Subject: Guarded camera drone for indoor inspection

Hello,

We buy jointly for municipal utilities and fire services. Their crews inspect plant halls, roof voids and damaged buildings, often close to people. They need a small four-rotor drone, flown through video goggles, with guarded 3.5 inch propellers and room for an action camera. We expect to order 2,000 a year.

It must pass a 250 mm square hatch and weigh under 400 g without battery and action camera. It carries an action camera of up to 155 g, on the usual mount with two 3 mm fingers and an M5 bolt, and our six-cell packs: 22.2 V, 1,500 mAh, up to 240 g, XT60 plug. With both aboard it should hover for 6 minutes and pull at least twice its flying weight. The filmed picture must show no vibration. Brushing a wall must not stop a propeller.

Our goggles fix the video set: a transmitter of 33 x 33 x 10.5 mm with four M2 threads on a 25.5 mm square, and a 19 mm wide camera with an M2 thread in each side. Pilots tilt this camera from level to at least 25 degrees up, because the craft flies nose down. We also need GPS, a 915 MHz receiver and a sounder for finding a lost craft. Use is in dry air up to 40 °C.

The tender is decided mainly on price: aim for €400 ex works, without battery, action camera and hand radio. We may not be tied to one supplier, so replacement motors with M2 holes on 9 or 12 mm circles, and flight boards on 20 or 25.5 mm squares, must bolt on. Crews should change a propeller or a guard with hand keys and no soldering.

The maker is a plastics and light metalwork shop. It does not work carbon fibre, and it moulds no rigid plastic wall under 1 mm, tapering edges apart.

Regards,
Joint Purchasing Office

# The design

**What four 90 mm propellers must lift**

I size the drive at the limits of the brief: 400 + 155 + 240 = 795 g, or 7.8 N, so 1.95 N per rotor. A 90 mm disc has 0.00636 m². The ideal hover power is 1.95^1.5 / √(2 × 1.2 × 0.00636) = 22 W. I assume that a small propeller is half as good, so 44 W at the shaft. With about 60 mm of pitch I expect some 21,000 rpm, which makes 0.020 N m.

A 2006 outrunner of 2,500 rpm per volt gives 9.55 / 2,500 × 21.4 A = 0.08 N m at its peak, and I rate it at 0.05 N m. Thrust follows torque, so the rated torque pulls 2.5 times that weight, and the peak gives about 8 N per rotor. I use 8 N for the arms. A gearbox would add mass and noise for torque that I don't need, so the propellers are driven directly.

The other load cases are my own assumptions: a 10 g landing, and a 50 g knock on the action camera, which is 0.155 × 9.81 × 50 = 76 N.

**Propellers below the arms**

The usual layout puts the arms under the propellers, in their wake. There the air reaches about 22 m/s, and the 10 x 32 mm of arm inside each disc would cost ½ × 1.2 × 22² × 2 × 0.00032 = 0.19 N, a tenth of the hover thrust. On the inflow side the air moves at 11 m/s at most and the loss is a quarter of that. So the motors hang under a top plate and the propellers turn below them, inside the guard.

This sets the height. The propeller seats are 16 mm below the plate, and the blade tips run at about mid-height of a guard 10.5 mm tall. A bottom plate closes the frame 27 mm below the top one. Between the plates, the 10.5 mm video unit stands at the bottom and the flight board hangs above it, with 10.5 mm left for leads.

Each guard ring is 104 mm across: 2 mm of air round the blades and a channel about 5 mm wide. With 3.5 mm between neighbouring rings, the motors stand 107.5 mm apart, a wheelbase of 152 mm. The craft is then 211.5 mm square.

**Plates without carbon fibre**

Aluminium of equal stiffness would weigh about the same, but it stays bent after a crash and is a bare conductor next to the board. Glass-epoxy is stiffer and dearer. The price aim decides: phenolic laminate, routed from sheet, with no finishing.

The top plate is 3.5 mm thick. Its arms are 10 mm wide near the motors and about 12.7 mm between the windows, where the lever is 45 mm: 8 × 45 / (12.7 × 3.5² / 6) = 14 MPa, against roughly 100 MPa. Strength in flight is not the problem; softness is, and I return to it below. The bottom plate is a 2 mm star that leaves the four discs open.

Four plain and two nose standoffs in 7075 join the plates. Each has a 4.2 mm peg that passes through the guard and stands on the bottom plate, so the screw's force goes into metal and only nips the plastic.

**A guard that can be replaced**

A one-piece guard would need a mould 211 mm square, and one crack would scrap all of it. I split it into two equal halves, so one mould serves both sides. Each is an upturned channel in polycarbonate with 1.4 mm walls, 1° of draft, and a lower edge that steps along leaning faces so that the mould can shut. The blades clear the duct by 2.1 mm, and the bosses at nose and tail by 1.4 mm. These bosses are 6.7 mm across, because at 6.5 mm the draft would leave their feet only 0.9 mm of wall.

**Motors and propellers**

I buy wound stators, magnets and bearings, and have the bases, caps, flux rings and shafts turned, which is this maker's trade. Two 3 x 7 x 3 bearings sit 5 mm apart. In a hard flip of 10 rad/s, a rotor of about 3 × 10⁻⁶ kg m² at 41,600 rpm (4,356 rad/s) makes 0.13 N m, or 26 N on each bearing. This size stands about 100 N. The outer rings are pressed in with retaining compound, because an aluminium seat loosens as it warms.

The propellers are moulded in polycarbonate. A blade of even section would see 1,200 × 4,356² × 0.045² / 2 = 23 MPa from its own pull, and bending adds to that. Polycarbonate yields at about 60 MPa; the sum with bending and an overspeed test are still due. The moulding limit keeps the outer blade at 1.15 mm, more than the air asks for. The bore is drilled after moulding: only 0.7 mm parts it from the screw holes, and without it the mould has 5 − 2.1 = 2.9 mm to fill between them. The propeller screws lock by a nylon patch, since thread-locking adhesive cracks polycarbonate.

**Two cameras, two mounts**

The pilot's camera needs a fixed angle, so it sits undamped between two milled 7075 cheeks on the nose standoffs. TPU spacers squeezed against its sides hold the tilt.

The action camera needs a quiet seat. Its TPU fork stands on a 2 mm phenolic carrier, which three hollow silicone balls hold above the top plate. Rubber alone could tear out in a crash, so an M3 screw runs slack through each ball to a washer too wide for the plate's hole. The washer hangs 0.7 mm free and doesn't bridge the rubber. The camera's weight makes about 1.5 N × 40 mm = 0.06 N m on the M5 bolt. A 100 N clamp on four faces holds 100 × 4 × 0.3 × 5 mm = 0.6 N m, just what a 10 g landing asks. The 50 g knock makes 76 N × 40 mm = 3 N m and folds the camera down; whether the fork and its tethers bear those 76 N must be worked out before release.

The small holders are moulded TPU: it grips antennas, receiver and GPS without screws.

**Power and leads**

One board carries the controller, four motor drivers and the 5 V and 9 V converters, which saves a second board and its wiring. At rated torque each shaft takes about 174 W, so the pack gives 4 × 174 / 0.75 / 22.2 = 42 A. The controller caps it at the plug's 60 A. A 470 µF capacitor sits across the supply.

Motor wires run under the arms, taped. The video unit's plug has five ways and the 5 V plugs have four, so they can't be swapped. The unit's three leads have loops that let the guard drop 30 mm, and two ties keep the loops near the middle, because the blades sweep to within 76 − 45 = 31 mm of the centre.

**Building and repairing it**

The top plate is the base of assembly: motors, camera cage, side standoffs and tail go under it, then the damped mount on top, the board from below, antennas, and propellers. Video unit and guard halves are joined to the bottom plate, the three leads are plugged in, and six M3 screws close the frame. A propeller comes out downward through its ring after two screws. A guard half comes off after the six screws, three plugs and one more screw.

**Check against the brief**

- 250 mm hatch: met, 211.5 mm.
- Guarded propellers: missed. The rings guard them at the sides only; above and below they need the grilles described at the end.
- Under 400 g: 335 g by the parts list, which leaves 65 g for the eight grilles and the fuse that must be added. To be weighed with them.
- Action camera mount: met, with 3.2 mm gaps and a 5.2 mm bolt hole. Plug: met, an XT60. Battery: held by a 20 mm strap, 220 mm long; its fit is to be tested on the crews' packs, whose size I don't have.
- Six minutes: at 730 g it draws about 10 A, and 80% of 1.5 Ah lasts 7.2 minutes. If grilles and fuse take the whole 65 g, it is 7.2 × (730 / 795)^1.5 = 6.3 minutes, less what the grilles' drag costs. To be tested.
- Twice the flying weight: 19.5 N against 7.2 N. The action camera sits 45 mm ahead of the middle, so the front rotors carry about 18% more and reach their rating first, which leaves about 2.3 times, or 2.3 × 730 / 795 = 2.1 with those 65 g. To be tested.
- No vibration in the picture: to be tested.
- Brushing a wall: to be tested, above all at the 1.4 mm gaps, which shrink by a few tenths of a millimetre at top speed as the blades stretch.
- Video set: met. The bottom plate has the 25.5 mm square, the cheeks stand 19 + 2 × 1.5 = 22 mm apart, and the camera tilts from 0 to 30°. GPS, receiver and sounder: all three are fitted; how far the sounder is heard is to be tested.
- 40 °C: I estimate 14 W in the board and about 81 °C in the propellers' air. To be tested. At high power in still air it would overheat, so the controller lowers the motor current little by little once the drivers pass 100 °C. It doesn't switch the motors off for heat, which would drop the craft on people.
- Replacement motors and boards: met. The top plate has all four patterns, and the dipole's clips on the rear motors have slots for both circles. On the 9 mm circle the screw heads leave 9 − 3.5 = 5.5 mm between them, so the clip and its eye are 4.8 mm wide, and the eye's arm passes above the heads. The battery pad's notches clear the heads of a 20 mm board by 0.5 mm. That board's nuts leave 20 − 4 = 16 mm for the strap, so it takes a 15 mm strap.
- Hand keys, no soldering: met. A propeller takes a 1.5 mm key for two M2 screws, a guard half a 2 mm key for seven M3 screws, and the leads unplug.
- No rigid wall under 1 mm: met. The tightest places are the feet of the guard's nose and tail bosses, with 6.7 / 2 − 0.18 − 4.3 / 2 = 1.02 mm, and the outer blades, with 1.15 mm. In the propeller's hub the mould fills 2.9 mm, because the bore is drilled later.
- €400: not costed. Parts, moulds, labour and the balancing must be priced at 2,000 a year before we tender, with grilles and fuse.

The main weak spot is the phenolic. With 28 g on its end, an arm's own frequency is only about 100 Hz, which the motors cross on every start, and arms will break in crashes that carbon would survive. I would not release the craft for flight until the arms have passed vibration and crash tests; if they fail, the plates must be bought in carbon. The bells must be balanced, which this shop can't do, so that work goes out. The rotors are open above and below, the pilot's lens stands a little ahead of its cheeks, which must grow from 17.9 to over 21 mm ahead of the tilt axis to shield it, and there is no fuse or main switch: pulling the plug isolates the craft. Since people are close, each ring needs finger-safe grilles above and below, both removable with hand keys, the lower one to let the propeller out and the upper one because it would catch on the propeller when the guard comes down; their mesh must be worked out, and thrust and hover time tested with them. The plus lead needs a fuse at the plug that holds at 60 A and opens on a short; its type and its place in the lead must be worked out.

The model that follows has neither grilles nor fuse yet. Both hold up its release, as the arms do, and the grilles must be in before the moulds are ordered.

design.py (build123d, millimetres) builds the pieces and their assembly, and ends with product, the parts list, where each made piece names the folder of its shop programs. Its other words: bodies: what moves as one, the first standing still; joins: how the copies of a body hold; joints: a tree, each at 0 in the pose drawn; holds_by: the pair that keeps a setting, or hand, or load; flexible: thin and springy; cables: drawn only; order: each copy with the way it comes from, and how far; show: about six seconds of the product at work; in_place: wound, tied or threaded where it sits; carries: the load of its use; yearly: how many are made in a year; spec: the ratings, loads, sizes and flows of such a product; drives: what moves each axis; tools: tool points with their payload; balances: it walks, flies, swims or balances; tolerances: datums, sizes and fits that matter, by piece. Part 1 of 3:

FILE: design.py
import math

from build123d import *


# Layout: x to the craft's right, y to its nose
WHEELBASE = 152
ARM = WHEELBASE / 2
MOTOR_XY = ARM / math.sqrt(2)
ROTORS = {  # name: (direction of its arm, 1 if it turns anticlockwise from above, direction of one blade)
    "front right": (45, -1, 53),
    "front left": (135, 1, 159),
    "rear left": (225, -1, 244),
    "rear right": (315, 1, 280),
}
DRAFT, SQUEEZE = 1, 0.2  # press seats in TPU are smaller by SQUEEZE than what they hold
SHUT_OFF = 10  # the lean of a mould's parting where it steps
UP, DOWN, AHEAD = (Align.CENTER, Align.CENTER, Align.MIN), (Align.CENTER, Align.CENTER, Align.MAX), (Align.CENTER, Align.MIN, Align.CENTER)
FORWARD, FLIP = Plane.ZX, Rot(X=180)
SIDES = [Plane.YZ.location, Plane.YZ.location * FLIP]
M2_CLEAR, M3_CLEAR, M2_CORE, M3_CORE, M2_RUNOUT, DRILL_POINT = 2.2, 3.2, 1.6, 2.5, 1.2, 0.3

# Frame
PAD_T, BOTTOM_T, FRAME_GAP, TOP_T = 4, 2, 27, 3.5
Z_GUARD = PAD_T + BOTTOM_T
Z_UNDER = Z_GUARD + FRAME_GAP
Z_DECK = Z_UNDER + TOP_T
SIDE_POST_X, END_POST_X, TIP_X = 49, 4, 73.3
SIDE_POSTS = [(x * SIDE_POST_X, 0) for x in (1, -1)]
TAIL_POSTS = [(x * END_POST_X, -MOTOR_XY) for x in (1, -1)]
NOSE_POSTS = [(x * END_POST_X, MOTOR_XY) for x in (1, -1)]
POSTS = SIDE_POSTS + TAIL_POSTS + NOSE_POSTS
TIPS = [(x * TIP_X, 0) for x in (1, -1)]
STACK_PITCH, SMALL_STACK_PITCH = 25.5, 20  # the two standard M2 patterns of flight boards
CORNERS = [(1, 1), (-1, 1), (-1, -1), (1, -1)]
STACK = [(x * STACK_PITCH / 2, y * STACK_PITCH / 2) for x, y in CORNERS]
SMALL_STACK = [(x * SMALL_STACK_PITCH / 2, y * SMALL_STACK_PITCH / 2) for x, y in CORNERS]
DAMPER_X, DAMPER_Y, REAR_DAMPER_Y = 20.7, 58.5, 33
DAMPERS = [(DAMPER_X, DAMPER_Y), (-DAMPER_X, DAMPER_Y), (0, REAR_DAMPER_Y)]

# Top plate; outlines are (x, y, radius), of the right half where they are symmetric
MOTOR_PITCH, SMALL_MOTOR_PITCH, MOTOR_RELIEF = 12, 9, 4.5  # the standard M2 motor patterns
LOBE_R, LOBE_BLEND, LOBE_VALLEY, ARM_W, ARM_NECK = 3.3, 4, 10.7, 10, 11.5
POST_EAR_R, DAMPER_EAR_R, CENTRE_HOLE = 3.6, 7.5, 12
REAR_NOTCH, SIDE_NOTCH, FRONT_NOTCH, NOSE_NOTCH = (27.7, -38.6, -2.6), (38.6, 28, -2.2), (34, 46, -3.5), (9.5, 64.5, -5)
SIDE_WINDOW = [(22, -13, 4), (29.7, -20.7, 2), (46.3, 0, 1.2), (29.7, 20.7, 2), (22, 13, 4)]
FRONT_WINDOW = [(8, 25, 2), (15.8, 25, 3), (25.7, 35, 3), (21.5, 49.5, 3), (8, 49.5, 3)]
REAR_WINDOW = [(4, -48.5, 2), (20.8, -29.8, 1.2), (17.6, -26.6, 1.2)]
STRAP_SLOT_Y, FRONT_SLOT, REAR_SLOT = 16.3, (24, 3), (26, 4.5)
SIDE_SLOT_X, SIDE_SLOT = 16.5, (18, 3)

# Bottom plate and pads
STAR_WAIST, STAR_TIP_R, STAR_END_R = (52.2, 50.5, -44), 4.2, 3.2
STAR_HEX_R, STAR_NOSE_HEX = 5.5, (32.5, 5)
STAR_SIDE_VENT = [(19, -8.3, 1), (36, 0, 1), (19, 8.3, 1), (19, 4, 1), (18, 0, -3), (19, -4, 1)]
STAR_END_VENT = [(2.4, 16.5, 1), (12, 16.5, 1), (7.5, 24.5, 1), (2.4, 24.5, 1)]
STAR_TAIL_VENT, STAR_TAIL_HOLE_Y = [(2.6, -42, 0.9), (0, -35.8, 0.9), (-2.6, -42, 0.9)], -33.5
PAD_W, PAD_FLAT, PAD_HEX_R, PAD_HOLE = 51, 29, 5, 4.3
PAD_VENT = [(-7.5, 19, 0.6), (0, 11.5, 0.6), (7.5, 19, 0.6)]
GRIP_W, GRIP_NOTCH, GRIP_T = 29.5, 7.75, 3  # the battery's pad stands twice as high as the screw heads in its notches, which clear both board patterns

# Guard: two equal halves, each an upturned channel round two propellers
GUARD_H, GUARD_FOOT, SKIRT_Z, BRIDGE_Z = 10.5, 1, 5.2, 3.5
BORE_R, GUARD_R, GUARD_WALL, LIP_R, RIM_R, FACET_R = 47, 52, 1.4, 2.5, 1.5, 16
COVE_R = 0.75  # where the channel's walls meet its roof
TAB_ANGLES, TAB_FOOT, TAB_ROOT, RIB_W = (-22.5, 22.5, 67.5, 112.5, 157.5), 12, 17, 2.4
BRIDGE_X, BRIDGE_W, BRIDGE_BLEND, BRIDGE_APEX_R, WEB_R = 98.4, 3.6, 2.5, 11, 3.5
POST_BOSS, TIP_BOSS, END_BOSS, INSERT_D, INSERT_L, INSERT_Z, INSERT_WELL = 7, 8.6, 6.7, 4, 4, 2, 6
Z_RIM = Z_GUARD + GUARD_H

# Standoffs
STANDOFF_D, STANDOFF_L, STANDOFF_FOOT_D, COLLAR_T = 4.6, FRAME_GAP - GUARD_H, 5.8, 0.8
PEG_D, PEG_HOLE, STANDOFF_TAP = 4.2, 4.3, 8  # a peg through the guard locates it and takes the screw's force down to the bottom plate
GUARD_NIP, LUG_NIP = 0.03, 0.15  # by so much the peg and the cheek's seat are shorter than what they clamp
GROOVE_W, GROOVE_DEPTH, GROOVES, EDGE, SEAT_EDGE = 0.5, 0.15, (1.2, 2.2), 0.3, 0.1

# Damped mount of the action camera
DAMPER_NECK, DAMPER_FLANGE, DAMPER_FLANGE_T, BALL_D, BALL_H = 9, 12, 1, 15.5, 7.5
DAMPER_BORE, BALL_BORE, DAMPER_SPIGOT, FLANGE_SQUEEZE = 6.8, 10.2, 1.5, 0.2
WASHER_D, WASHER_T = 12.5, 2
TETHER_D, TETHER_SLACK = 5.6, 0.7  # the washer's stem hangs free in the damper, and the washer free under it
CARRIER_T, CARRIER_MARGIN, KEY_HOLE = 2, 1.3, 4.4
Z_CARRIER = Z_DECK + BALL_H
SOLE, SOLE_Y, SOLE_T = (22, 19.5), 49.8, DAMPER_FLANGE_T - FLANGE_SQUEEZE  # between the dampers' flanges the fork is screwed down on the carrier
Z_FORK = Z_CARRIER + CARRIER_T + SOLE_T
Z_WASHER = Z_UNDER - DAMPER_FLANGE_T - TETHER_SLACK - WASHER_T
FORK_T, FORK_EAR_R, FORK_EDGE_R = 3, 6, 0.8
FORK_WAIST, FORK_BROW, FORK_NOTCH = (29, 33.5, -20), (12.5, 61.5, 3), (6.3, 64.8, -3.5)
PRONG_Y, PRONG_Z, PRONG_R, PRONG_BLEND, FLANK_BLEND = 45.3, 9.6, 6.2, 2.5, 3.5
SOLE_SCREWS = [(x * 7.6, PRONG_Y) for x in (1, -1)]  # under the outer prongs
PRONG_MID, PRONG_GAP, PRONG_OUTER, PRONG_HOLE, FINGER_R = 3, 3.2, 5, 5.2, 7.7  # the action cameras' standard M5 finger mount
FORK_NUT_AF, FORK_NUT_T = 8, 2.5
FORK_TAB, FORK_TAB_AT, FORK_TAB_WINDOW, FORK_TAB_SILL = (9.5, 2.5, 10.5), (15.7, 52.2), (4.5, 3.5), 1.5

# Camera cage; outlines are (y, z, radius) from the tilt axis
CAMERA_Y, CAMERA_Z, CAMERA_TILT, TILT_RANGE = 78.7, 27.9, 25, (0, 30)
BAY_W, CHEEK_T, CHEEK_WEB, CHEEK_CHAMFER, CHEEK_REACH = 22, 3.5, 2.3, 0.6, 20
LUG_Y, LUG_Z0, LUG_Z1, LUG_R, LUG_BORE = MOTOR_XY - CAMERA_Y, -6.4, Z_UNDER - CAMERA_Z, 3.6, 4.7
CHEEK_POSTS, CHEEK_POST_D, CHEEK_POST_TAP, HEAD_SEAT = [(-1.4, 12.6), (14.8, -9)], 3.4, 5, 4
CHEEK_REAR = LUG_Y - LUG_R - 1
CHEEK_OUTLINE = [(CHEEK_REAR, LUG_Z0, 0), (-15, LUG_Z0, 0), (8.3, -7.2, 4), (12.5, -12.2, 3), (18.2, -12.2, 3), (17, -1, 20), (11.8, 16.9, 6), (-10.4, 15.4, 2.5), (-14, LUG_Z1, 2.1), (CHEEK_REAR, LUG_Z1, 0)]
CHEEK_RECESS = [(CHEEK_REAR - 2, -3.6, 1.3), (7.5, -4.2, 3), (14.2, -6.2, 1.3), (9.4, 13.9, 3), (-7.9, 12.6, 1.3), (-11.5, 1.8, 1.3), (-16, 1.8, 1.3), (-16, 8, 1.3), (CHEEK_REAR - 2, 8, 1.3)]
CHEEK_WINDOWS = [[(4.3, -3, 2.2), (13, -2.6, 2.2), (7.3, 6.9, 2), (4.3, 6.9, 1.5)], [(3.1, 12.5, 0.9), (3.1, 10.2, 0.9), (9.4, 8.2, 0.9), (8.3, 12.8, 1.2)]]
CHEEK_SLOTS, CHEEK_SLOT_W = [((-8.4, 4.3), (-6.4, 10.1)), ((-4.7, 4.3), (-3.4, 8.6)), ((-0.9, 5.3), (0, 8.2))], 2.2
CHEEK_HOLES = [(-6.9, -0.9, 4), (-12.4, -0.9, 3.2), (-16.9, -0.9, 2.6)]
HOOK_OUTER, HOOK_INNER = (-20.5, 4), (-19, 3)  # (y, radius) of the bend from the web to the lug
CAMERA_SLOT, SPACER_D, SPACER_PROUD = (5.6, 3.6), 8, 0.2
CAMERA_W, CAMERA_BACK, CAMERA_FRONT, CAMERA_CONE = 19, -5, 7, 11  # the standard 19 mm micro camera
LENS_D, LENS_NECK_D, LENS_RING, LENS_END = 14, 12, 16, 20
SPACER_T = (BAY_W - CAMERA_W) / 2

# Tail mount, from the feet of the tail standoffs
TAIL_TILT, TAIL_W, SLEEVE_D, TAIL_SLOT_W, TAIL_RIB = 33, 18, 9, 2.4, 3
TAIL_SLOT_ROOF = [(5, 8), (-2.5, 8), (-3.5, 14.5), (-9, 14.5), (-13, 12.5), (-32, 0.2)]
TAIL_CORE_X, TAIL_CORE_ROOF = (4.2, 6.6), [(-5, 14.5), (-11.5, 14.5), (-17, 10.8)]  # the body is cored out from below on both sides of the ribs
TAIL_VENT = (-8.6, 5, 2.6, 1.6)  # y, z, length and height of the window in each side
DIPOLE_Y, DIPOLE_Z, RING_R, RING_T = -8, 24.8, 4.8, 2.4
SOCKET_AT, SOCKET_D, SOCKET_DEPTH, WIRE_WINDOW = (-17, 20.5), 9, 9, (5.2, 2.4)
SOCKET_BORE, SOCKET_THROUGH = 3.2, 9.5  # it grips the antenna's stem all round, and opens into the slot below for the lead and its plug
TUBE_X, TUBE_D, TUBE_BORE, TUBE_DROP, TUBE_L, TUBE_DEPTH, SADDLE = 9.9, 6, 2.6, 3.5, 7, 5, 1.2
TUBES = [(x * TUBE_X, 0, -TUBE_DROP) for x in (1, -1)]
TRAY_AT, TRAY_W, TRAY_H, TRAY_R, TRAY_LIP = (-19.5, -3), 23.6, 6, 2, (9, 0.8, 1.2)  # TRAY_AT: along the slope and square to it, from the socket's mouth
TAIL_BODY = [(-2, 3, 0), (-2, STANDOFF_L, 0), (-12.5, STANDOFF_L, 2), (-21, 11, 0), (-18.8, 7.6, 0), (-11, 3, 2)]
TAIL_RIBS = [(-2, 0, 0), (-2, 9, 0), (-19.5, 9, 0), (-32, 1, 0), (-31.5, 0, 0)]
RECEIVER, RECEIVER_Z, POCKET_L, POCKET_WALL = (11, 18, 4), 12, 7, 1.5
GPS_W, GPS_BOARD_T, GPS_CAN, PATCH_W, PATCH_T, RADIATOR_W, GPS_WIRE_HOLE = 20.4, 1, (17, 2.2), 18, 4, 12.5, (TAIL_SLOT_W, 7)  # the JST SH plug passes the hole edgewise
STEM_D, ANTENNA_L, ANTENNA_CAP, ANTENNA_NOTCH = 3.5, 34, (14.5, 13.5), (1.3, 3)
DIPOLE_SPAN, DIPOLE_D, DIPOLE_TIP, DIPOLE_SLEEVE = 143, 2, (3.3, 13), (4.6, 37)
CLIP_T, CLIP_W, CLIP_EYE_D, CLIP_EYE_L, CLIP_EYE_BORE = 2, 4.8, 6, 4.8, DIPOLE_TIP[0] - SQUEEZE  # it fits between the screw heads of both motor patterns
CLIP_EYE = (DIPOLE_Y, Z_RIM + DIPOLE_Z - Z_DECK)

# Motor, 2006 outrunner; z from its mounting face toward the propeller
BASE_D, BASE_T, BASE_SCALLOP, BASE_NECK_D, BASE_TUBE_D = 16, 3, (10.6, 4), 9.4, 8.6
STATOR_D, STATOR_H, STATOR_Z, TEETH, YOKE_D, TOOTH_W, SHOE = 20, 6, 6.1, 12, 10.6, 1.5, (0.6, 1.2)
COIL_R, COIL_W, COIL_END = (5.7, 9.1), (2.7, 4.4), 1.3
BEARING_BORE, BEARING_D, BEARING_W, BEARING_RACE, BEARING_LAND = 3, 7, 3, 4.3, 6  # 683 ball bearings
BEARING_Z, BEARING_SEAT, BASE_L = (0.6, 5.6), BEARING_D - 0.01, 11
BELL_D, RING_BORE, RING_Z, RING_H, RING_GRIP, FINE_EDGE = 25, 22.8, 5.4, 9, 0.04, 0.2  # the ring's wall carries the magnets' flux at under 1.7 T
MAGNETS, MAGNET_ARC, MAGNET_H, AIR_GAP, GLUE = 14, 21, 7, 0.2, 0.02
MAGNET_Z = STATOR_Z - (MAGNET_H - STATOR_H) / 2
FINGER_L, FINGER_PLAY = 1.2, 0.2  # the cap's spigot stops the magnets, and its fingers space them to FINGER_PLAY degrees
SEAT_Z, SEAT_D, CAP_HUB_D, SPIGOT_WALL, CAP_LIP, CAP_WEB_Z, CAP_FACE_Z = 16, 9, 8, 0.9, 0.5, 14.1, 15.5
CAP_BOSS_D, CAP_NOSE, CAP_NOSE_Z = 6.4, (4.2, 0.4), BEARING_Z[1] + BEARING_W  # the boss reaches into the base, and its nose bears on the inner ring
SPOKES, CAP_WINDOW, CAP_FORK = 6, [(4.2, 0, 0.7), (7.6, -3, 0.7), (10.6, -1.7, 0.7), (10.6, 1.7, 0.7), (7.6, 3, 0.7)], [(8.3, 0, 0.65), (10.7, -2, 0.65), (10.7, 2, 0.65)]
SHAFT_D = BEARING_BORE - 0.01  # it slides in the bearings, so that the bell pulls off
SHAFT_PRESS, SHAFT_GRIP, SHAFT_TAP, END_PLAY = 3, 0.024, 4.5, 0.1
PILOT_D, PILOT_L, PILOT_HOLE = 1.5, 3.5, 1.8  # the pilot passes free through the cap, so that the press seat alone locates the shaft
PROP_TAP, PROP_RUNOUT = 3.1, 0.7  # the propeller's holes are blind and end above the shaft's press seat
SHAFT_END = BEARING_Z[0] - END_PLAY  # the end screw seats on the shaft and doesn't pinch the bearings
SHIM_D, SHIM_T = 4.2, 0.4
Z_SEAT = Z_UNDER - SEAT_Z

# Propeller, 90 mm with about 60 mm pitch along its chords; z from its seat
PROP_D, HUB_D, HUB_H, HUB_BORE, PROP_PITCH, BLADES = 90, 10.5, 5.5, 1.55, 5, 3  # T-mount: two M2 screws 5 apart; the bore is drilled after moulding
TRAILING_EDGE, BLADE_CAMBER = 0.3, 0.04
BLADE = [  # x, trailing edge y and z, leading edge y and z, thickness; the blade swells into the hub, and droops so that its own pull runs along its chords
    (2.8, -3.8, -4.2, 3.8, -1.7, 4.3),
    (8, -2.3, -4.9, 6.4, -0.8, 3.8),
    (14, -1.4, -5.3, 11.4, 0.7, 2.9),
    (21, -0.8, -5.3, 13.3, 0.7, 2),
    (29, -1, -5.1, 12.3, -0.5, 1.4),
    (37, -2.2, -5, 9.1, -2, 1.2),
    (45.5, -5.3, -5.2, 4.8, -3.2, 1.15),
]
AEROFOIL = [  # place along the chord, share of the thickness, least thickness; the outer blade keeps the mould's least wall until just short of its edges
    (0.02, 0.4, 0.55),
    (0.1, 0.8, 1),
    (0.3, 1, 1.15),
    (0.6, 0.87, 1.15),
    (0.88, 0.5, 1.1),
    (0.96, 0.25, 0.7),
    (1, 0, TRAILING_EDGE),
]

# Control board and video unit
BOARD_W, BOARD_T, BOARD_R, BOARD_HOLE, Z_BOARD = 39, 1.6, 1.5, 3, 27
USB_TAB = (7, 11.4)  # at the rear left corner, under the arm
USB_Y = (USB_TAB[1] - BOARD_W) / 2
POWER_TAB = (-7, 27.5, -29)  # left, right and rear edge; it carries the battery pads, the shunt and the converters
PHASE_PAD_X, PHASE_PAD_Y = 18.1, (0, -4, -8)  # on the right edge; each side drives one motor, whose wires are soldered to the open underside
BATTERY_PADS, BEEPER_PADS = [(-3, -25), (3, -25)], [(-16.6, -18.2), (-14.5, -18.2)]  # plus, minus
BATTERY_HOLE = 2.3  # the battery wires are soldered through the board, which takes their pull
SH_SOCKET, SH_PLUG, SH_GRIP = (2, 4.3, 2.9), (1, 4.5, 1.9), 0.06  # JST SH; each way adds 1 to the width
SIGNAL_WAYS, VIDEO_WAYS = 4, 5  # the 9 V lead has one way more than the 5 V leads, so that they can't be swapped
SH_PIN_1 = (16.4, 6.3)  # top-entry sockets on the underside, as if on the right side
SH_PORTS = {"video": (90, VIDEO_WAYS), "gps": (270, SIGNAL_WAYS), "receiver": (180, SIGNAL_WAYS)}  # the turn to each one's own side, and its ways
GROMMET_D, GROMMET_LIP, NUT_T = 4.6, 1.2, 1.6
VIDEO_W, VIDEO_H, VIDEO_R, VIDEO_FINS = 33, 10.5, 3, (9, 1.4, 1.2)
PORT_Z, LOOM_PORT_X, CAMERA_PORT_X, ANTENNA_PORT_X = 6, -5, 4, -4  # the video unit's sockets: loom and camera in front, antenna behind
CAMERA_PLUG, COAX_PLUG, COAX_GRIP = (7, 5, 2.2), (2, 4), 0.01
SERVICE_DROP = 30  # the video unit's three leads are long enough to plug and unplug with the guard so far off
CAPACITOR, LEAD_PITCH, LEAD_D, LEAD_HOLE = (8, 16), 3.5, 0.6, 0.8
CAPACITOR_AT = (12, -23, Z_BOARD - CAPACITOR[0] / 2)  # it is tied against a tongue of the board, and floats with it
LEAD_HOLES = [(CAPACITOR_AT[0] + side * LEAD_PITCH / 2, -21) for side in (1, -1)]
TONGUE_W, TONGUE_END, TIE_Y, TIE_W, TIE_T, TIE_HEAD = 6, -38, -33.5, 2.5, 1, (3.6, 4.7, 5)
BEEPER, BEEPER_POST, BEEPER_TURN, BEEPER_REACH, HOLDER_WALL, HOLDER_T = (9, 5.5), STACK[2], 250, 12.5, 1.2, 1

# Strap, tape and battery plug; the loop is (y, z, radius) inside the webbing
STRAP_W, STRAP_T, STRIPE_W, STRIPE_T, STITCH_W, STITCH_Z = 20, 1.5, 10, 0.3, 0.6, 64.5
STRAP_LOOP = [(16.1, 33.6, 0.6), (-3, 52.5, 18), (-12, 59, 12), (-16.1, 33.6, 0.6)]
STRAP_SKEW, STRAP_END_Z, STRIPE_END_Z = ((22, 3.5), (-30, -6.5)), 52, 62
BUCKLE_AT, BUCKLE, BUCKLE_WIRE = (19, 48.5), (25, 11), 2
TAPE_AT, TAPE_W, TAPE_SPAN, TAPE_T = 32.4, 3.4, 15.4, 0.25
PLUG_AT, PLUG_WAY, PLUG_ACROSS = (-19.5, 11, 67), (-0.6, 0.8, -0.05), (0.5, 0.35, -0.8)
PLUG, PLUG_CAP_L, PIN_PITCH, PIN_D = (15.6, 8.2, 15.5), 11, 7.2, 3.5  # XT60
PHASE_WIRE, BATTERY_WIRE, SIGNAL_WIRE, BRAID_D = 1.5, 3.4, 0.8, 7.5
CAMERA_LEAD, COAX_LEAD, LOOM_D = 2, 1.2, 2
LEAD_TIE_X, LEAD_TIE_Z = 5, 20.5  # a tie at each end of the video unit's service loops keeps them in the middle, clear of the blades
BUNDLE = {"camera": (0, CAMERA_LEAD / 2, CAMERA_LEAD / 2), "antenna": (-1.25, 0, COAX_LEAD / 2), "loom": (0, -LOOM_D / 2, LOOM_D / 2)}  # (x, z, radius) in a tie


def polar(r, angle):
    return r * math.cos(math.radians(angle)), r * math.sin(math.radians(angle))


def turned(x, y, angle):
    c, s = polar(1, angle)
    return x * c - y * s, x * s + y * c


def flipped(points):
    """The same outline on the left side."""
    return [(-x, *rest) for x, *rest in reversed(points)]


def symmetric(half):
    """A whole outline from its right half."""
    return half + flipped([p for p in half if p[0]])


def joined(arcs):
    """The face inside arcs (start, middle, end) and the straight lines between them."""
    edges = []
    for (start, middle, end), following in zip(arcs, arcs[1:] + arcs[:1]):
        if (end - start).length > 1e-6:
            edges.append(Edge.make_three_point_arc(start, middle, end))
        if (following[0] - end).length > 1e-6:
            edges.append(Edge.make_line(end, following[0]))
    face = Face(Wire(edges))
    return face if face.normal_at().Z > 0 else -face


def rounded(corners):
    """A polygon of corners (x, y, radius)."""
    points, arcs = [Vector(x, y) for x, y, _ in corners], []
    for k, (point, (_, _, r)) in enumerate(zip(points, corners)):
        back, on = (points[k - 1] - point).normalized(), (points[(k + 1) % len(points)] - point).normalized()
        half = math.acos(back.dot(on)) / 2
        leg = r / math.tan(half)
        arcs.append((point + back * leg, point + (back + on).normalized() * (r / math.sin(half) - r), point + on * leg))
    return joined(arcs)


def belt(circles, grow=0.0):
    """The outline that runs anticlockwise round circles (x, y, radius); a negative radius is a hollow."""
    circles = [(x, y, r + grow) for x, y, r in circles]
    normals = [math.atan2(y1 - y0, x1 - x0) - math.acos((r0 - r1) / math.hypot(x1 - x0, y1 - y0)) for (x0, y0, r0), (x1, y1, r1) in zip(circles, circles[1:] + circles[:1])]
    arcs = []
    for k, (x, y, r) in enumerate(circles):
        sweep = math.copysign((math.copysign(1, r) * (normals[k] - normals[k - 1])) % math.tau, r)
        arcs.append(tuple(Vector(x + r * math.cos(a), y + r * math.sin(a)) for a in (normals[k - 1], normals[k - 1] + sweep / 2, normals[k])))
    return joined(arcs)


def lathe(profile):
    """Revolves the half section (radius, z) about z, inside a BuildPart."""
    with BuildSketch(Plane.XZ) as section:
        add(rounded([(*p, 0)[:3] for p in profile]))
    revolve(section.sketch, Axis.Z)


def hexagon(r, corner, y=0):
    return rounded([(polar(r, a)[0], y + polar(r, a)[1], corner) for a in range(30, 390, 60)])


def motor_pad(direction):
    """The four lobes at the end of an arm."""
    lobe = MOTOR_PITCH / 2 / math.sqrt(2)
    side = [(-ARM_NECK, -ARM_W / 2 - LOBE_BLEND, -LOBE_BLEND), (-lobe, -lobe, LOBE_R), (0, -LOBE_VALLEY, -LOBE_BLEND), (lobe, -lobe, LOBE_R)]
    whole = side + [(LOBE_VALLEY, 0, -LOBE_BLEND)] + [(d, -o, r) for d, o, r in reversed(side)]
    return [(*turned(ARM + d, o, direction), r) for d, o, r in whole]


MOTORS = [polar(ARM, direction) for direction, _, _ in ROTORS.values()]


def make_top_plate():
    x, y, r = SIDE_NOTCH
    outline = [(*TAIL_POSTS[0], POST_EAR_R), REAR_NOTCH, *motor_pad(-45), (x, -y, r), (*SIDE_POSTS[0], POST_EAR_R), SIDE_NOTCH, *motor_pad(45), FRONT_NOTCH, (*DAMPERS[0], DAMPER_EAR_R), NOSE_NOTCH]
    with BuildPart() as plate:
        with BuildSketch():
            add(belt(symmetric(outline)))
            for window in (SIDE_WINDOW, flipped(SIDE_WINDOW), FRONT_WINDOW, flipped(FRONT_WINDOW), symmetric(REAR_WINDOW)):
                add(rounded(window), mode=Mode.SUBTRACT)
            for way, slot in ((1, FRONT_SLOT), (-1, REAR_SLOT)):
                with Locations((0, way * (STRAP_SLOT_Y + slot[1] / 2))):
                    SlotOverall(*slot, mode=Mode.SUBTRACT)
            with GridLocations(2 * SIDE_SLOT_X, 0, 2, 1):
                SlotOverall(*SIDE_SLOT, rotation=90, mode=Mode.SUBTRACT)
            with Locations(*MOTORS):
                Circle(MOTOR_RELIEF / 2, mode=Mode.SUBTRACT)
                with PolarLocations((MOTOR_PITCH + SMALL_MOTOR_PITCH) / 4, 4):
                    SlotCenterToCenter((MOTOR_PITCH - SMALL_MOTOR_PITCH) / 2, M2_CLEAR, mode=Mode.SUBTRACT)
        extrude(amount=TOP_T)
        for places, d in (([(0, 0)], CENTRE_HOLE), (POSTS, M3_CLEAR), (STACK + SMALL_STACK, M2_CLEAR), (DAMPERS, DAMPER_NECK)):
            with Locations(*places):
                Hole(d / 2)
    return plate.part


CROSS_STACK = [turned(x, y, 45) for x, y in STACK]


def make_bottom_plate():
    x, y, r = STAR_WAIST
    outline = [(*TAIL_POSTS[0], STAR_END_R), (x, -y, r), (*TIPS[0], STAR_TIP_R), STAR_WAIST, (*NOSE_POSTS[0], STAR_END_R)]
    with BuildPart() as plate:
        with BuildSketch():
            add(belt(symmetric(outline)))
            for angle in (0, 180):
                add([belt(STAR_SIDE_VENT), rounded(STAR_END_VENT), rounded(flipped(STAR_END_VENT))], rotation=angle, mode=Mode.SUBTRACT)
            add([hexagon(STAR_HEX_R, 1), hexagon(STAR_NOSE_HEX[1], 1, STAR_NOSE_HEX[0]), rounded(STAR_TAIL_VENT)], mode=Mode.SUBTRACT)
        extrude(amount=BOTTOM_T)
        for places, d in ((POSTS + TIPS, M3_CLEAR), (STACK + SMALL_STACK + CROSS_STACK + [(0, STAR_TAIL_HOLE_Y)], M2_CLEAR)):
            with Locations(*places):
                Hole(d / 2)
    return plate.part


MOUNT_OUTLINE = symmetric([(*DAMPERS[2], FORK_EAR_R), FORK_WAIST, (*DAMPERS[0], FORK_EAR_R), FORK_BROW, FORK_NOTCH])


def make_carrier():
    with BuildPart() as carrier:
        with BuildSketch():
            add(belt(MOUNT_OUTLINE, CARRIER_MARGIN))
        extrude(amount=CARRIER_T)
        for places, d in ((DAMPERS, DAMPER_NECK), (NOSE_POSTS, KEY_HOLE), (SOLE_SCREWS, M3_CLEAR)):
            with Locations(*places):
                Hole(d / 2)
    return carrier.part


def make_landing_pad():
    with BuildPart() as pad:
        with BuildSketch():
            add(rounded([(*turned(PAD_W / 2, side * PAD_FLAT / 2, a), 3) for a in range(0, 360, 90) for side in (-1, 1)]))
            add([hexagon(PAD_HEX_R, 0.6), rounded(PAD_VENT), rounded([(x, -y, r) for x, y, r in PAD_VENT])], mode=Mode.SUBTRACT)
            with PolarLocations((STACK_PITCH + SMALL_STACK_PITCH) / 2 / math.sqrt(2), 4, 45):
                SlotCenterToCenter((STACK_PITCH - SMALL_STACK_PITCH) / math.sqrt(2), PAD_HOLE, mode=Mode.SUBTRACT)
            with Locations(*CROSS_STACK[1::2]):
                Circle(PAD_HOLE / 2, mode=Mode.SUBTRACT)
        extrude(amount=PAD_T)
    return pad.part


def make_battery_pad():
    corner = [(GRIP_W / 2, GRIP_NOTCH, 2), (GRIP_NOTCH, GRIP_NOTCH, 2), (GRIP_NOTCH, GRIP_W / 2, 2)]
    with BuildPart() as pad:
        with BuildSketch():
            add(rounded([(*turned(x, y, a), r) for a in range(0, 360, 90) for x, y, r in corner]))
        extrude(amount=GRIP_T)
    return pad.part


# Guard
GUARD_RINGS = [(MOTOR_XY, MOTOR_XY), (MOTOR_XY, -MOTOR_XY)]
GUARD_CORNERS = [Pos(x, y) * Rot(Z=math.copysign(1, y) * a) for x, y in GUARD_RINGS for a in TAB_ANGLES]


def guard_outline(bridge):
    """Round toward the craft's middle, eight-sided elsewhere; with the bridge, or following the facets."""
    corner = (GUARD_R - FACET_R) / math.cos(math.radians(22.5))
    ring = [(MOTOR_XY + polar(corner, a)[0], MOTOR_XY + polar(corner, a)[1], FACET_R) for a in TAB_ANGLES] + [(*GUARD_RINGS[0], GUARD_R)]
    web = (MOTOR_XY - math.sqrt((GUARD_R + WEB_R + 0.1) ** 2 - MOTOR_XY**2), 0, -WEB_R)
    apex = GUARD_R * math.sqrt(2)
    if bridge:
        x = BRIDGE_X + BRIDGE_BLEND
        ring.insert(0, (x, x - apex - BRIDGE_BLEND * math.sqrt(2), -BRIDGE_BLEND))
    between = [] if bridge else [(apex + BRIDGE_APEX_R * math.sqrt(2), 0, -BRIDGE_APEX_R)]
    return ring + [web] + [(x, -y, r) for x, y, r in reversed(ring)] + between


def guard_envelope():
    """The guard half as a solid, from the ducts' lower edge up."""
    height, lean = GUARD_H - GUARD_FOOT, math.tan(math.radians(DRAFT))
    apex, inner = GUARD_R * math.sqrt(2), BRIDGE_X - BRIDGE_W
    with BuildPart() as envelope:
        with BuildSketch(Plane.XY.offset(GUARD_FOOT)):
            add(belt(guard_outline(True)))
        extrude(amount=height, taper=DRAFT)
        with BuildSketch(Plane.XY.offset(GUARD_FOOT)):
            add(rounded([(apex, 0, BRIDGE_APEX_R), (inner, apex - inner, BRIDGE_BLEND), (inner, inner - apex, BRIDGE_BLEND)]))
        extrude(amount=height, taper=-DRAFT, mode=Mode.SUBTRACT)
        fillet(envelope.edges().group_by(Axis.Z)[-1], RIM_R)
        with BuildPart(mode=Mode.PRIVATE) as duct:
            lathe([(0, 0), (BORE_R - lean * GUARD_FOOT, 0), (BORE_R + lean * height, GUARD_H, LIP_R), (BORE_R + LIP_R + 0.3, GUARD_H), (BORE_R + LIP_R + 0.3, GUARD_H + 1), (0, GUARD_H + 1)])
        with Locations(*GUARD_RINGS):
            add(duct.part, mode=Mode.SUBTRACT)
    return envelope.part


def guard_drops():
    """Where the guard's lower edge drops below the skirt: at the tabs and along the bridge, run out beyond its walls."""
    apex, inner, outer = (GUARD_R + 0.4) * math.sqrt(2), BRIDGE_X - BRIDGE_W - BRIDGE_BLEND - 1, BRIDGE_X + 2
    with BuildPart(mode=Mode.PRIVATE) as tab:
        with BuildSketch(Plane.YZ.offset(BORE_R + GUARD_WALL)):
            add(rounded([(-TAB_ROOT / 2, SKIRT_Z + 0.2, 0), (-TAB_FOOT / 2, GUARD_FOOT + 0.3, 1.2), (TAB_FOOT / 2, GUARD_FOOT + 0.3, 1.2), (TAB_ROOT / 2, SKIRT_Z + 0.2, 0)]))
        extrude(amount=10)
        split(bisect_by=Plane((GUARD_R + 5, 0, SKIRT_Z), z_dir=Vector(-1, 0, 0).rotate(Axis.Y, SHUT_OFF)))
    with BuildPart(mode=Mode.PRIVATE) as drops:
        with BuildSketch(Plane.XY.offset(SKIRT_Z + 0.2)):
            add(rounded([(x, side * (x - apex), 0) for x, side in ((inner, -1), (outer, -1), (outer, 1), (inner, 1))]))
        extrude(amount=BRIDGE_Z - SKIRT_Z - 0.2, taper=SHUT_OFF)
        with Locations(*GUARD_CORNERS):
            add(tab.part)
    return drops.part


def guard_hollow():
    """All that is open from below: the channel, and the skirt between its tabs."""
    roof, lean = GUARD_H - GUARD_WALL, math.tan(math.radians(DRAFT))
    wall = BORE_R + GUARD_WALL
    with BuildPart() as rib:
        with BuildSketch(Plane.YZ.offset(BORE_R + GUARD_WALL / 2)):
            Polygon((-RIB_W / 2, GUARD_FOOT + 2.5), (RIB_W / 2, GUARD_FOOT + 2.5), (RIB_W / 2 + 0.12, GUARD_H), (-RIB_W / 2 - 0.12, GUARD_H), align=None)
        extrude(amount=9)
    with BuildPart() as duct:
        lathe([(0, -1), (wall, -1), (wall, GUARD_FOOT), (wall + lean * roof + 0.2, roof, COVE_R), (wall + 1.2, roof), (wall + 1.2, GUARD_H), (0, GUARD_H)])
    with BuildPart() as skirt:
        with BuildSketch():
            add(belt(guard_outline(True), 0.6))
        extrude(amount=SKIRT_Z)
        add(guard_drops(), mode=Mode.SUBTRACT)
    with BuildPart() as hollow:
        with BuildSketch():
            add(belt(guard_outline(False), -GUARD_WALL))
        extrude(amount=roof, taper=DRAFT)
        fillet(hollow.edges().group_by(Axis.Z)[-1], COVE_R)
        with Locations(*GUARD_CORNERS):
            add(rib.part, mode=Mode.SUBTRACT)
        add(skirt.part)
        with Locations(*GUARD_RINGS):
            add(duct.part, mode=Mode.SUBTRACT)
    return hollow.part


def make_guard_half():
    lean = math.tan(math.radians(DRAFT))
    with BuildPart() as guard:
        add(guard_envelope())
        add(guard_hollow(), mode=Mode.SUBTRACT)
        roof = GUARD_H - GUARD_WALL / 2
        for place, d, height in ((SIDE_POSTS[0], POST_BOSS, roof), (TIPS[0], TIP_BOSS, roof), (TAIL_POSTS[0], END_BOSS, GUARD_H), (NOSE_POSTS[0], END_BOSS, GUARD_H)):
            with Locations(place):
                Cone(d / 2 - lean * height, d / 2, height, align=UP)
        with BuildPart(mode=Mode.PRIVATE) as bore:
            lathe([(0, 0), (PEG_HOLE / 2, 0), (PEG_HOLE / 2 + 0.1, GUARD_H - EDGE), (PEG_HOLE / 2 + EDGE, GUARD_H), (0, GUARD_H)])
        with Locations(SIDE_POSTS[0], TAIL_POSTS[0], NOSE_POSTS[0]):
            add(bore.part, mode=Mode.SUBTRACT)
        with BuildPart(mode=Mode.PRIVATE) as well:
            mouth = INSERT_Z + INSERT_L
            lathe([(0, 0), (M3_CLEAR / 2, 0), (M3_CLEAR / 2, INSERT_Z), (INSERT_D / 2, INSERT_Z), (INSERT_D / 2, mouth - 1.2), (INSERT_D / 2 + 0.1, mouth), (INSERT_WELL / 2, mouth), (INSERT_WELL / 2 + 0.1, GUARD_H), (0, GUARD_H)])
        with Locations(TIPS[0]):
            add(well.part, mode=Mode.SUBTRACT)
    return guard.part


# Standoffs and posts
STANDOFF_FOOT = CAMERA_Z + LUG_Z0 - Z_RIM
PEG = [(PEG_D / 2 - SEAT_EDGE, -GUARD_H), (PEG_D / 2, 2 * EDGE - GUARD_H), (PEG_D / 2, -GUARD_NIP), (STANDOFF_FOOT_D / 2, -GUARD_NIP)]
GROOVE_Z = [*(COLLAR_T + z for z in GROOVES), *(STANDOFF_L - z for z in reversed(GROOVES))]


def standoff_shank(foot, top, edge, grooves=()):
    """Outside of a standoff, from the shoulder of its foot up."""
    r = STANDOFF_D / 2
    rings = [(r - depth, z + side * GROOVE_W / 2) for z in grooves for depth, side in ((0, -1), (GROOVE_DEPTH, -1), (GROOVE_DEPTH, 1), (0, 1))]
    return [(STANDOFF_FOOT_D / 2, foot), (r, foot), *rings, (r, top - 2 * EDGE), (r - edge, top)]


def standoff(shank):
    top = shank[-1][1]
    with BuildPart() as post:
        lathe(PEG + shank + [(1.5, top), (1.5, top - STANDOFF_TAP), (M3_CORE / 2, top - STANDOFF_TAP), (M3_CORE / 2, STANDOFF_TAP - GUARD_H), (1.5, STANDOFF_TAP - GUARD_H), (1.5, -GUARD_H)])
    return post.part


PLAIN_SHANK, NOSE_SHANK = (COLLAR_T, STANDOFF_L, SEAT_EDGE), (STANDOFF_FOOT, STANDOFF_L - LUG_NIP, EDGE)


def make_standoff():
    return standoff(standoff_shank(*PLAIN_SHANK, GROOVE_Z))


def make_nose_standoff():
    return standoff(standoff_shank(*NOSE_SHANK))


def tapped_m2(mouth, depth, runout=M2_RUNOUT):
    """A blind M2 hole that runs up from z = mouth, as a half section from its point."""
    core = mouth + depth + runout
    return [(0, core + DRILL_POINT), (M2_CORE / 2, core), (M2_CORE / 2, mouth + depth), (1, mouth + depth), (1, mouth)]


CHEEK_POST_END = [(CHEEK_POST_D / 2 - 0.2, 0), (CHEEK_POST_D / 2, 0.2)]


def make_cheek_post():
    end = [*tapped_m2(0, CHEEK_POST_TAP), *CHEEK_POST_END]
    with BuildPart() as post:
        lathe(end + [(r, BAY_W - z) for r, z in reversed(end)])
    return post.part


# Damped mount
def make_damper():
    neck, flange, bore = DAMPER_NECK / 2, DAMPER_FLANGE / 2, DAMPER_BORE / 2
    low, high = -TOP_T - DAMPER_FLANGE_T, BALL_H + CARRIER_T + DAMPER_FLANGE_T
    with BuildPart() as damper:
        with BuildSketch(Plane.XZ):
            with BuildLine():
                Polyline((bore, 1), (bore, low), (flange, low), (flange, -TOP_T), (neck, -TOP_T), (neck, 0), (flange, 0))
                ThreePointArc((flange, 0), (BALL_D / 2, BALL_H / 2), (flange, BALL_H))
                Polyline((flange, BALL_H), (neck, BALL_H), (neck, high - DAMPER_FLANGE_T), (flange, high - DAMPER_FLANGE_T), (flange, high), (bore, high), (bore, BALL_H - 1))
                ThreePointArc((bore, BALL_H - 1), (BALL_BORE / 2, BALL_H / 2), (bore, 1))
            make_face()
        revolve(axis=Axis.Z)
    return damper.part


def make_damper_washer():
    r, stem, top = WASHER_D / 2, TETHER_D / 2, Z_FORK - DAMPER_SPIGOT - Z_WASHER
    with BuildPart() as washer:
        lathe([(M3_CLEAR / 2 + 0.15, 0), (r - 0.1, 0, 0.6), (r, WASHER_T), (stem, WASHER_T), (stem - 0.15, top), (M3_CLEAR / 2, top)])
    return washer.part


FORK_HALF = PRONG_MID / 2 + PRONG_GAP + PRONG_OUTER


def make_fork():
    lean = math.tan(math.radians(DRAFT))
    flank = [(PRONG_Y + side * (PRONG_R + PRONG_BLEND + 0.1), FORK_T + PRONG_BLEND - 0.2, -PRONG_BLEND) for side in (1, -1)]
    side_view = belt([(PRONG_Y + PRONG_R + PRONG_BLEND + 0.6, FORK_T - 0.8, 0.5), flank[0], (PRONG_Y, PRONG_Z, PRONG_R), (PRONG_Y - PRONG_R + 0.3, FORK_T - 0.8, 0.5)])
    with BuildPart() as prongs:
        with BuildSketch(Plane.YZ):
            add(side_view)
        extrude(amount=FORK_HALF + FLANK_BLEND, both=True)
        with BuildSketch(Plane.XZ):
            top, inner, outer = PRONG_Z + PRONG_R + 1, PRONG_MID / 2, PRONG_MID / 2 + PRONG_GAP
            gap = [(inner, 0, 0), (outer, 0, 0), (outer + lean * top / 2, top, 0), (inner - lean * top / 2, top, 0)]
            beside = [(FORK_HALF + 5, FORK_T - 0.1, 0), (FORK_HALF + 5, top, 0), (FORK_HALF - lean * top, top, 0), (FORK_HALF - lean * FORK_T, FORK_T - 0.1, FLANK_BLEND)]
            add([rounded(p) for p in (gap, flipped(gap), beside, flipped(beside))])
        extrude(amount=-2 * DAMPER_Y, mode=Mode.SUBTRACT)
        with BuildSketch():
            add(belt(MOUNT_OUTLINE, -0.1))
            with Locations((0, PRONG_Y)):
                Rectangle(2 * FORK_HALF + 0.1, 2 * PRONG_R + 0.2)
        extrude(amount=top, mode=Mode.INTERSECT)
    with BuildPart() as fork:
        with BuildSketch():
            add(belt(MOUNT_OUTLINE))
        extrude(amount=FORK_T, taper=DRAFT)
        fillet(fork.edges().group_by(Axis.Z)[-1], FORK_EDGE_R)
        with BuildSketch():
            with Locations((0, PRONG_Y)):
                RectangleRounded(2 * FORK_HALF + 0.2, 2 * PRONG_R + 0.4, 0.5)
        extrude(amount=FORK_T - 0.4, taper=DRAFT)
        add(prongs.part)
        with Locations(*DAMPERS):  # spigots in the dampers
            Cone(DAMPER_BORE / 2 - 0.2, DAMPER_BORE / 2, DAMPER_SPIGOT, align=DOWN)
        with BuildSketch():
            with Locations((0, SOLE_Y)):
                RectangleRounded(*SOLE, 2)
        extrude(amount=-SOLE_T)
        with Locations(*[(x, y, -SOLE_T) for x, y in SOLE_SCREWS]):
            Cylinder(INSERT_D / 2, INSERT_L, align=UP, mode=Mode.SUBTRACT)
            Cylinder(M3_CLEAR / 2, INSERT_L + 0.6, align=UP, mode=Mode.SUBTRACT)
        with BuildSketch(Plane.XY.offset(FORK_T - 1)):
            with Locations(FORK_TAB_AT):
                RectangleRounded(*FORK_TAB[:2], 0.6)
        extrude(amount=FORK_TAB[2] - FORK_T + 1, taper=DRAFT)
        with Locations((*FORK_TAB_AT, FORK_T + FORK_TAB_SILL)):
            Box(FORK_TAB_WINDOW[0], 2 * FORK_TAB[1], FORK_TAB_WINDOW[1], align=UP, mode=Mode.SUBTRACT)
        with Locations(Plane.YZ):
            with Locations(*[(PRONG_Y, PRONG_Z, side * (PRONG_MID + PRONG_GAP) / 2) for side in (1, -1)]):
                Cylinder(FINGER_R, PRONG_GAP - 0.1, mode=Mode.SUBTRACT)
            with Locations((PRONG_Y, PRONG_Z)):
                Cylinder(PRONG_HOLE / 2, 2 * FORK_HALF + 2, mode=Mode.SUBTRACT)
        with BuildSketch(Plane.YZ.offset(FORK_HALF - FORK_NUT_T - 0.2)):
            with Locations((PRONG_Y, PRONG_Z)):
                RegularPolygon((FORK_NUT_AF - SQUEEZE) / 2, 6, major_radius=False)
        extrude(amount=FORK_NUT_T + FLANK_BLEND, mode=Mode.SUBTRACT)
        for places, d in ((DAMPERS, M3_CLEAR), (NOSE_POSTS, KEY_HOLE)):
            with Locations(*places):
                Hole(d / 2)
    return fork.part


# Camera cage
def hook_outline():
    """The cheek's rear end from above: it bends inward to the lug."""
    inner, outer = BAY_W / 2, BAY_W / 2 + CHEEK_T
    return belt([(END_POST_X, LUG_Y, LUG_R), (outer - HOOK_OUTER[1], *HOOK_OUTER), (outer - 1, CHEEK_REACH, 1), (inner + 1, CHEEK_REACH, 1), (inner - HOOK_INNER[1], HOOK_INNER[0], -HOOK_INNER[1])])


def make_right_cheek():
    inner, outer = BAY_W / 2, BAY_W / 2 + CHEEK_T
    with BuildPart() as cheek:
        with BuildSketch(Plane.YZ):
            add(rounded(CHEEK_OUTLINE))
        extrude(amount=outer)
        chamfer(cheek.edges().group_by(Axis.X)[-1], CHEEK_CHAMFER)
        with BuildSketch():
            add(hook_outline())
        extrude(amount=CHEEK_REACH, both=True, mode=Mode.INTERSECT)
        with BuildSketch(Plane.YZ.offset(inner + CHEEK_WEB)):
            add(rounded(CHEEK_RECESS))
            with Locations(*CHEEK_POSTS):
                Circle(HEAD_SEAT / 2)
        extrude(amount=CHEEK_T, mode=Mode.SUBTRACT)
        with BuildSketch(Plane.YZ):
            add(cheek_openings())
            with Locations(*CHEEK_POSTS):
                Circle(M2_CLEAR / 2)
        extrude(amount=outer, mode=Mode.SUBTRACT)
        with Locations((END_POST_X, LUG_Y)):
            Hole(LUG_BORE / 2)
        with Locations((END_POST_X, LUG_Y, LUG_Z0)):
            Cone(LUG_BORE / 2 + EDGE, LUG_BORE / 2, EDGE, align=UP, mode=Mode.SUBTRACT)
    return cheek.part


def cheek_openings():
    with BuildSketch(mode=Mode.PRIVATE) as openings:
        SlotOverall(*CAMERA_SLOT)
        add([rounded(window) for window in CHEEK_WINDOWS])
        for start, end in CHEEK_SLOTS:
            SlotCenterPoint((Vector(start) + Vector(end)) / 2, end, CHEEK_SLOT_W)
        for y, z, d in CHEEK_HOLES:
            with Locations((y, z)):
                Circle(d / 2)
    return openings.sketch


def make_left_cheek():
    with BuildPart() as cheek:
        add(mirror(make_right_cheek(), Plane.YZ, mode=Mode.PRIVATE))
    return cheek.part

def make_camera_spacer():
    with BuildPart() as spacer:
        Cylinder(SPACER_D / 2, SPACER_T, align=DOWN)
        with BuildSketch():
            SlotOverall(*CAMERA_SLOT)
        extrude(amount=CHEEK_WEB + SPACER_PROUD)
        Hole(M2_CLEAR / 2)
    return spacer.part


def make_camera():
    with BuildPart() as camera:
        with BuildSketch(FORWARD.offset(CAMERA_BACK)):
            RectangleRounded(CAMERA_W, CAMERA_W, 1.5)
        extrude(amount=CAMERA_FRONT - CAMERA_BACK)
        with BuildSketch(FORWARD.offset(CAMERA_FRONT)):
            RectangleRounded(CAMERA_W - 1, CAMERA_W - 1, 1.5)
        with BuildSketch(FORWARD.offset(CAMERA_CONE)):
            RectangleRounded(LENS_NECK_D + 0.4, LENS_NECK_D + 0.4, LENS_NECK_D / 2)
        loft()
        for start, end, d in ((CAMERA_CONE, LENS_RING, LENS_NECK_D - 1), (CAMERA_CONE + 1, CAMERA_CONE + 2.5, LENS_NECK_D), (LENS_RING, LENS_END, LENS_D)):
            with Locations(FORWARD.offset(start)):
                Cylinder(d / 2, end - start, align=UP)
        chamfer(camera.edges().group_by(Axis.Y)[-1], 0.6)
        with Locations(FORWARD.offset(LENS_END)):
            Cylinder(LENS_D / 2 - 1.6, 1, align=DOWN, mode=Mode.SUBTRACT)
        with Locations(Plane.YZ.offset(CAMERA_W / 2), Plane.YZ.offset(-CAMERA_W / 2)):
            Cylinder(1, 6, mode=Mode.SUBTRACT)
    return camera.part


def make_camera_lens():
    r = LENS_D / 2 - 1.6
    with BuildPart() as lens:
        with BuildSketch(Plane.XZ):
            with BuildLine():
                Polyline((0, 1.3), (0, 0), (r, 0), (r, 0.3))
                TangentArc((0, 1.3), (r, 0.3), tangent=(1, 0))
            make_face()
        revolve(axis=Axis.Z)
    return lens.part


# Tail
TAIL_UP = Vector(0, -math.sin(math.radians(TAIL_TILT)), math.cos(math.radians(TAIL_TILT)))
SOCKET = Plane(origin=(0, *SOCKET_AT), x_dir=(1, 0, 0), z_dir=TAIL_UP)
TRAY = Plane(origin=SOCKET.from_local_coords((0, *TRAY_AT)), x_dir=(1, 0, 0), z_dir=TAIL_UP)
GPS_SEAT = -TRAY_LIP[2] - GPS_BOARD_T
TAIL_BORES = [((0, 0, 0), SOCKET_BORE, SOCKET_THROUGH), *[(place, TUBE_BORE, TUBE_DEPTH) for place in TUBES]]  # place on the socket's plane, diameter, depth
POCKET_Y = SLEEVE_D / 2


def make_tail_mount():
    with BuildPart() as mount:
        with BuildSketch():
            SlotOverall(2 * END_POST_X + SLEEVE_D, SLEEVE_D)
        extrude(amount=STANDOFF_L)
        for outline, half in ((TAIL_BODY, TAIL_W / 2 - 0.6), (TAIL_RIBS, TAIL_SLOT_W / 2 + TAIL_RIB)):
            with BuildSketch(Plane.YZ):
                add(rounded(outline))
            extrude(amount=half, both=True)
        with BuildSketch(Plane.YZ.offset(TAIL_W / 2 - RING_T), Plane.YZ.offset(-TAIL_W / 2)):
            add(belt([(DIPOLE_Y, DIPOLE_Z, RING_R), (DIPOLE_Y - RING_R - 2.4, DIPOLE_Z - 6, -3), (DIPOLE_Y - 2.5, STANDOFF_L - 3, 2), (DIPOLE_Y + 2, STANDOFF_L - 3, 2), (DIPOLE_Y + RING_R + 1.3, DIPOLE_Z - 5.6, -2.5)]))
            with Locations((DIPOLE_Y, DIPOLE_Z)):
                Circle((DIPOLE_SLEEVE[0] - SQUEEZE) / 2, mode=Mode.SUBTRACT)
        extrude(amount=RING_T)
        with Locations(SOCKET):
            Cylinder(SOCKET_D / 2, SOCKET_DEPTH, align=DOWN)
            with Locations(*TUBES):
                Cylinder(TUBE_D / 2, TUBE_L, align=DOWN)
            with Locations((0, 0, -TUBE_DROP - TUBE_L)):
                Box(2 * TUBE_X, TUBE_D - 0.2, TUBE_L - SADDLE, align=UP)
        with BuildSketch(TRAY):
            RectangleRounded(TRAY_W, TRAY_W, TRAY_R)
        extrude(amount=-TRAY_H)
        with Locations((0, POCKET_Y - 1, STANDOFF_L)):
            Box(RECEIVER[0] + 2 * POCKET_WALL, POCKET_L + 1, STANDOFF_L - RECEIVER_Z + RECEIVER[2] / 2 + POCKET_WALL, align=(Align.CENTER, Align.MIN, Align.MAX))
        add(tail_openings(), mode=Mode.SUBTRACT)
        for place, bore, depth in TAIL_BORES:
            with Locations(SOCKET.location * Pos(place)):
                Cylinder(bore / 2, depth, align=DOWN, mode=Mode.SUBTRACT)
                with Locations((0, 0, -depth)):
                    Cone(0, bore / 2, DRILL_POINT * bore, align=DOWN, mode=Mode.SUBTRACT)
        with BuildSketch(Plane.YZ.offset(TAIL_CORE_X[1]), Plane.YZ.offset(-TAIL_CORE_X[1] - TAIL_RIB)):
            with Locations(TAIL_VENT[:2]):
                SlotOverall(*TAIL_VENT[2:])
        extrude(amount=TAIL_RIB, mode=Mode.SUBTRACT)
        with Locations(*[side * Pos(DIPOLE_Y, way * DIPOLE_Z, TAIL_W / 2 - RING_T) for side, way in zip(SIDES, (1, -1))]):
            Cone(DIPOLE_SLEEVE[0] / 2 + EDGE, DIPOLE_SLEEVE[0] / 2 - EDGE, 2 * EDGE, align=UP, mode=Mode.SUBTRACT)
        with Locations(TRAY):
            with PolarLocations(GPS_W / 2, 4):
                Box(2 * TRAY_LIP[1], TRAY_LIP[0], TRAY_LIP[2], align=DOWN)
    return mount.part


def tail_openings(depth=1):
    """What the three side cores form: from depth below, from the front, and from above."""
    grip, collar = (STANDOFF_D - SQUEEZE) / 2, STANDOFF_FOOT_D / 2 + EDGE
    floor, front_edge = GPS_SEAT - GPS_CAN[1], GPS_W / 2 - 2.4
    with BuildPart(mode=Mode.PRIVATE) as bore:
        lathe([(0, -depth), (collar, -depth), (collar, COLLAR_T), (grip, COLLAR_T + 1), (grip, STANDOFF_L), (0, STANDOFF_L)])
    with BuildPart(mode=Mode.PRIVATE) as below:
        with Locations((END_POST_X, 0), (-END_POST_X, 0)):
            add(bore.part)
        inner, outer = TAIL_CORE_X
        for roof, left, right in ((TAIL_SLOT_ROOF, -TAIL_SLOT_W / 2, TAIL_SLOT_W / 2), (TAIL_CORE_ROOF, inner, outer), (TAIL_CORE_ROOF, -outer, -inner)):
            with BuildSketch(Plane.YZ.offset(left)):
                add(rounded([(y, z, 0) for y, z in [*roof, (roof[-1][0], -depth), (roof[0][0], -depth)]]))
            extrude(amount=right - left)
        for plane, y, size in ((TRAY.offset(floor), front_edge - GPS_WIRE_HOLE[1] / 2, GPS_WIRE_HOLE), (SOCKET.offset(-TUBE_DROP - 2), -SOCKET_D / 2 - WIRE_WINDOW[1] / 2 + 0.2, WIRE_WINDOW)):
            with BuildSketch(plane):
                with Locations((0, y)):
                    Rectangle(*size)
            extrude(amount=depth + STANDOFF_L, dir=(0, 0, -1))
    with BuildPart(mode=Mode.PRIVATE) as front:
        with Locations((0, POCKET_Y, RECEIVER_Z)):
            Box(RECEIVER[0], POCKET_L + 1, RECEIVER[2] - SQUEEZE, align=AHEAD)
    with BuildPart(mode=Mode.PRIVATE) as above:
        with Locations(SOCKET.offset(1)):
            Cone(0, STEM_D / 2 + EDGE + 1, STEM_D / 2 + EDGE + 1, align=DOWN)
        with Locations(TRAY.offset(1)):
            Box(GPS_W, GPS_W, 1 - GPS_SEAT, align=DOWN)
        with BuildSketch(TRAY.offset(floor)):
            with Locations((0, front_edge)):
                Rectangle(GPS_W - 2, GPS_W / 2 + front_edge, align=(Align.CENTER, Align.MAX))
        extrude(amount=GPS_CAN[1] / TAIL_UP.Z + 0.1, dir=(0, 0, 1))
    return [below.part, front.part, above.part]


def make_dipole_clip():
    with BuildPart() as clip:
        with BuildSketch():
            SlotCenterToCenter(MOTOR_PITCH, CLIP_W)
        extrude(amount=CLIP_T)
        fillet(clip.edges().group_by(Axis.Z)[-1], 0.5)
        with BuildSketch(Plane.YZ):
            add(belt([(*CLIP_EYE, CLIP_EYE_D / 2), (1.5, 1.65, 0.25), (0.5, CLIP_T + 3.4, -3.4)]))  # its arm passes above a motor screw's head
            with Locations(CLIP_EYE):
                Circle(CLIP_EYE_BORE / 2, mode=Mode.SUBTRACT)
        extrude(amount=CLIP_EYE_L / 2, both=True)
        chamfer([edge for edge in clip.edges().filter_by(GeomType.CIRCLE) if math.isclose(edge.radius, CLIP_EYE_BORE / 2)], EDGE)
        with BuildSketch():
            with GridLocations((MOTOR_PITCH + SMALL_MOTOR_PITCH) / 2, 0, 2, 1):
                SlotCenterToCenter((MOTOR_PITCH - SMALL_MOTOR_PITCH) / 2, M2_CLEAR)
        extrude(amount=2 * CLIP_T, mode=Mode.SUBTRACT)
    return clip.part


def make_dipole():
    half, (tip_d, tip_l), (sleeve_d, sleeve_l) = DIPOLE_SPAN / 2, DIPOLE_TIP, DIPOLE_SLEEVE
    side = [(sleeve_d / 2 + 0.4, 0), (sleeve_d / 2 + 0.4, 5), (sleeve_d / 2, 5.5), (sleeve_d / 2, TAIL_W / 2 + 2), (sleeve_d / 2 - 0.6, sleeve_l / 2), (DIPOLE_D / 2, sleeve_l / 2), (DIPOLE_D / 2, half - tip_l), (tip_d / 2, half - tip_l), (tip_d / 2, half, 1.4), (0, half)]
    with BuildPart() as dipole:
        lathe([(p[0], -p[1], *p[2:]) for p in side[:0:-1]] + side[1:])
    return dipole.part


def make_video_antenna():
    r, (cap_d, cap_l) = STEM_D / 2, ANTENNA_CAP
    neck = ANTENNA_L - cap_l
    with BuildPart() as antenna:
        lathe([(0, 1 - SOCKET_DEPTH), (r, 1 - SOCKET_DEPTH), (r, neck - 2), (3, neck - 2, 0.5), (3, neck), (cap_d / 2, neck, 2), (cap_d / 2 - 0.3, ANTENNA_L, 1.8), (0, ANTENNA_L)])
        with Locations((0, 0, ANTENNA_L)):
            with PolarLocations(cap_d / 2 - ANTENNA_NOTCH[0] / 2, 2):
                Cylinder(ANTENNA_NOTCH[0] / 2 + 0.2, ANTENNA_NOTCH[1], align=DOWN, mode=Mode.SUBTRACT)
    return antenna.part


def make_gps_board():
    with BuildPart() as board:
        Box(GPS_W, GPS_W, GPS_BOARD_T, align=UP)
        with Locations((0, -2)):
            Box(GPS_CAN[0], GPS_CAN[0] - 4, GPS_CAN[1], align=DOWN)
    return board.part


def make_gps_patch():
    with BuildPart() as patch:
        with BuildSketch():
            RectangleRounded(PATCH_W, PATCH_W, 2)
        extrude(amount=PATCH_T)
        chamfer(patch.edges().group_by(Axis.Z)[-1], 0.3)
    return patch.part
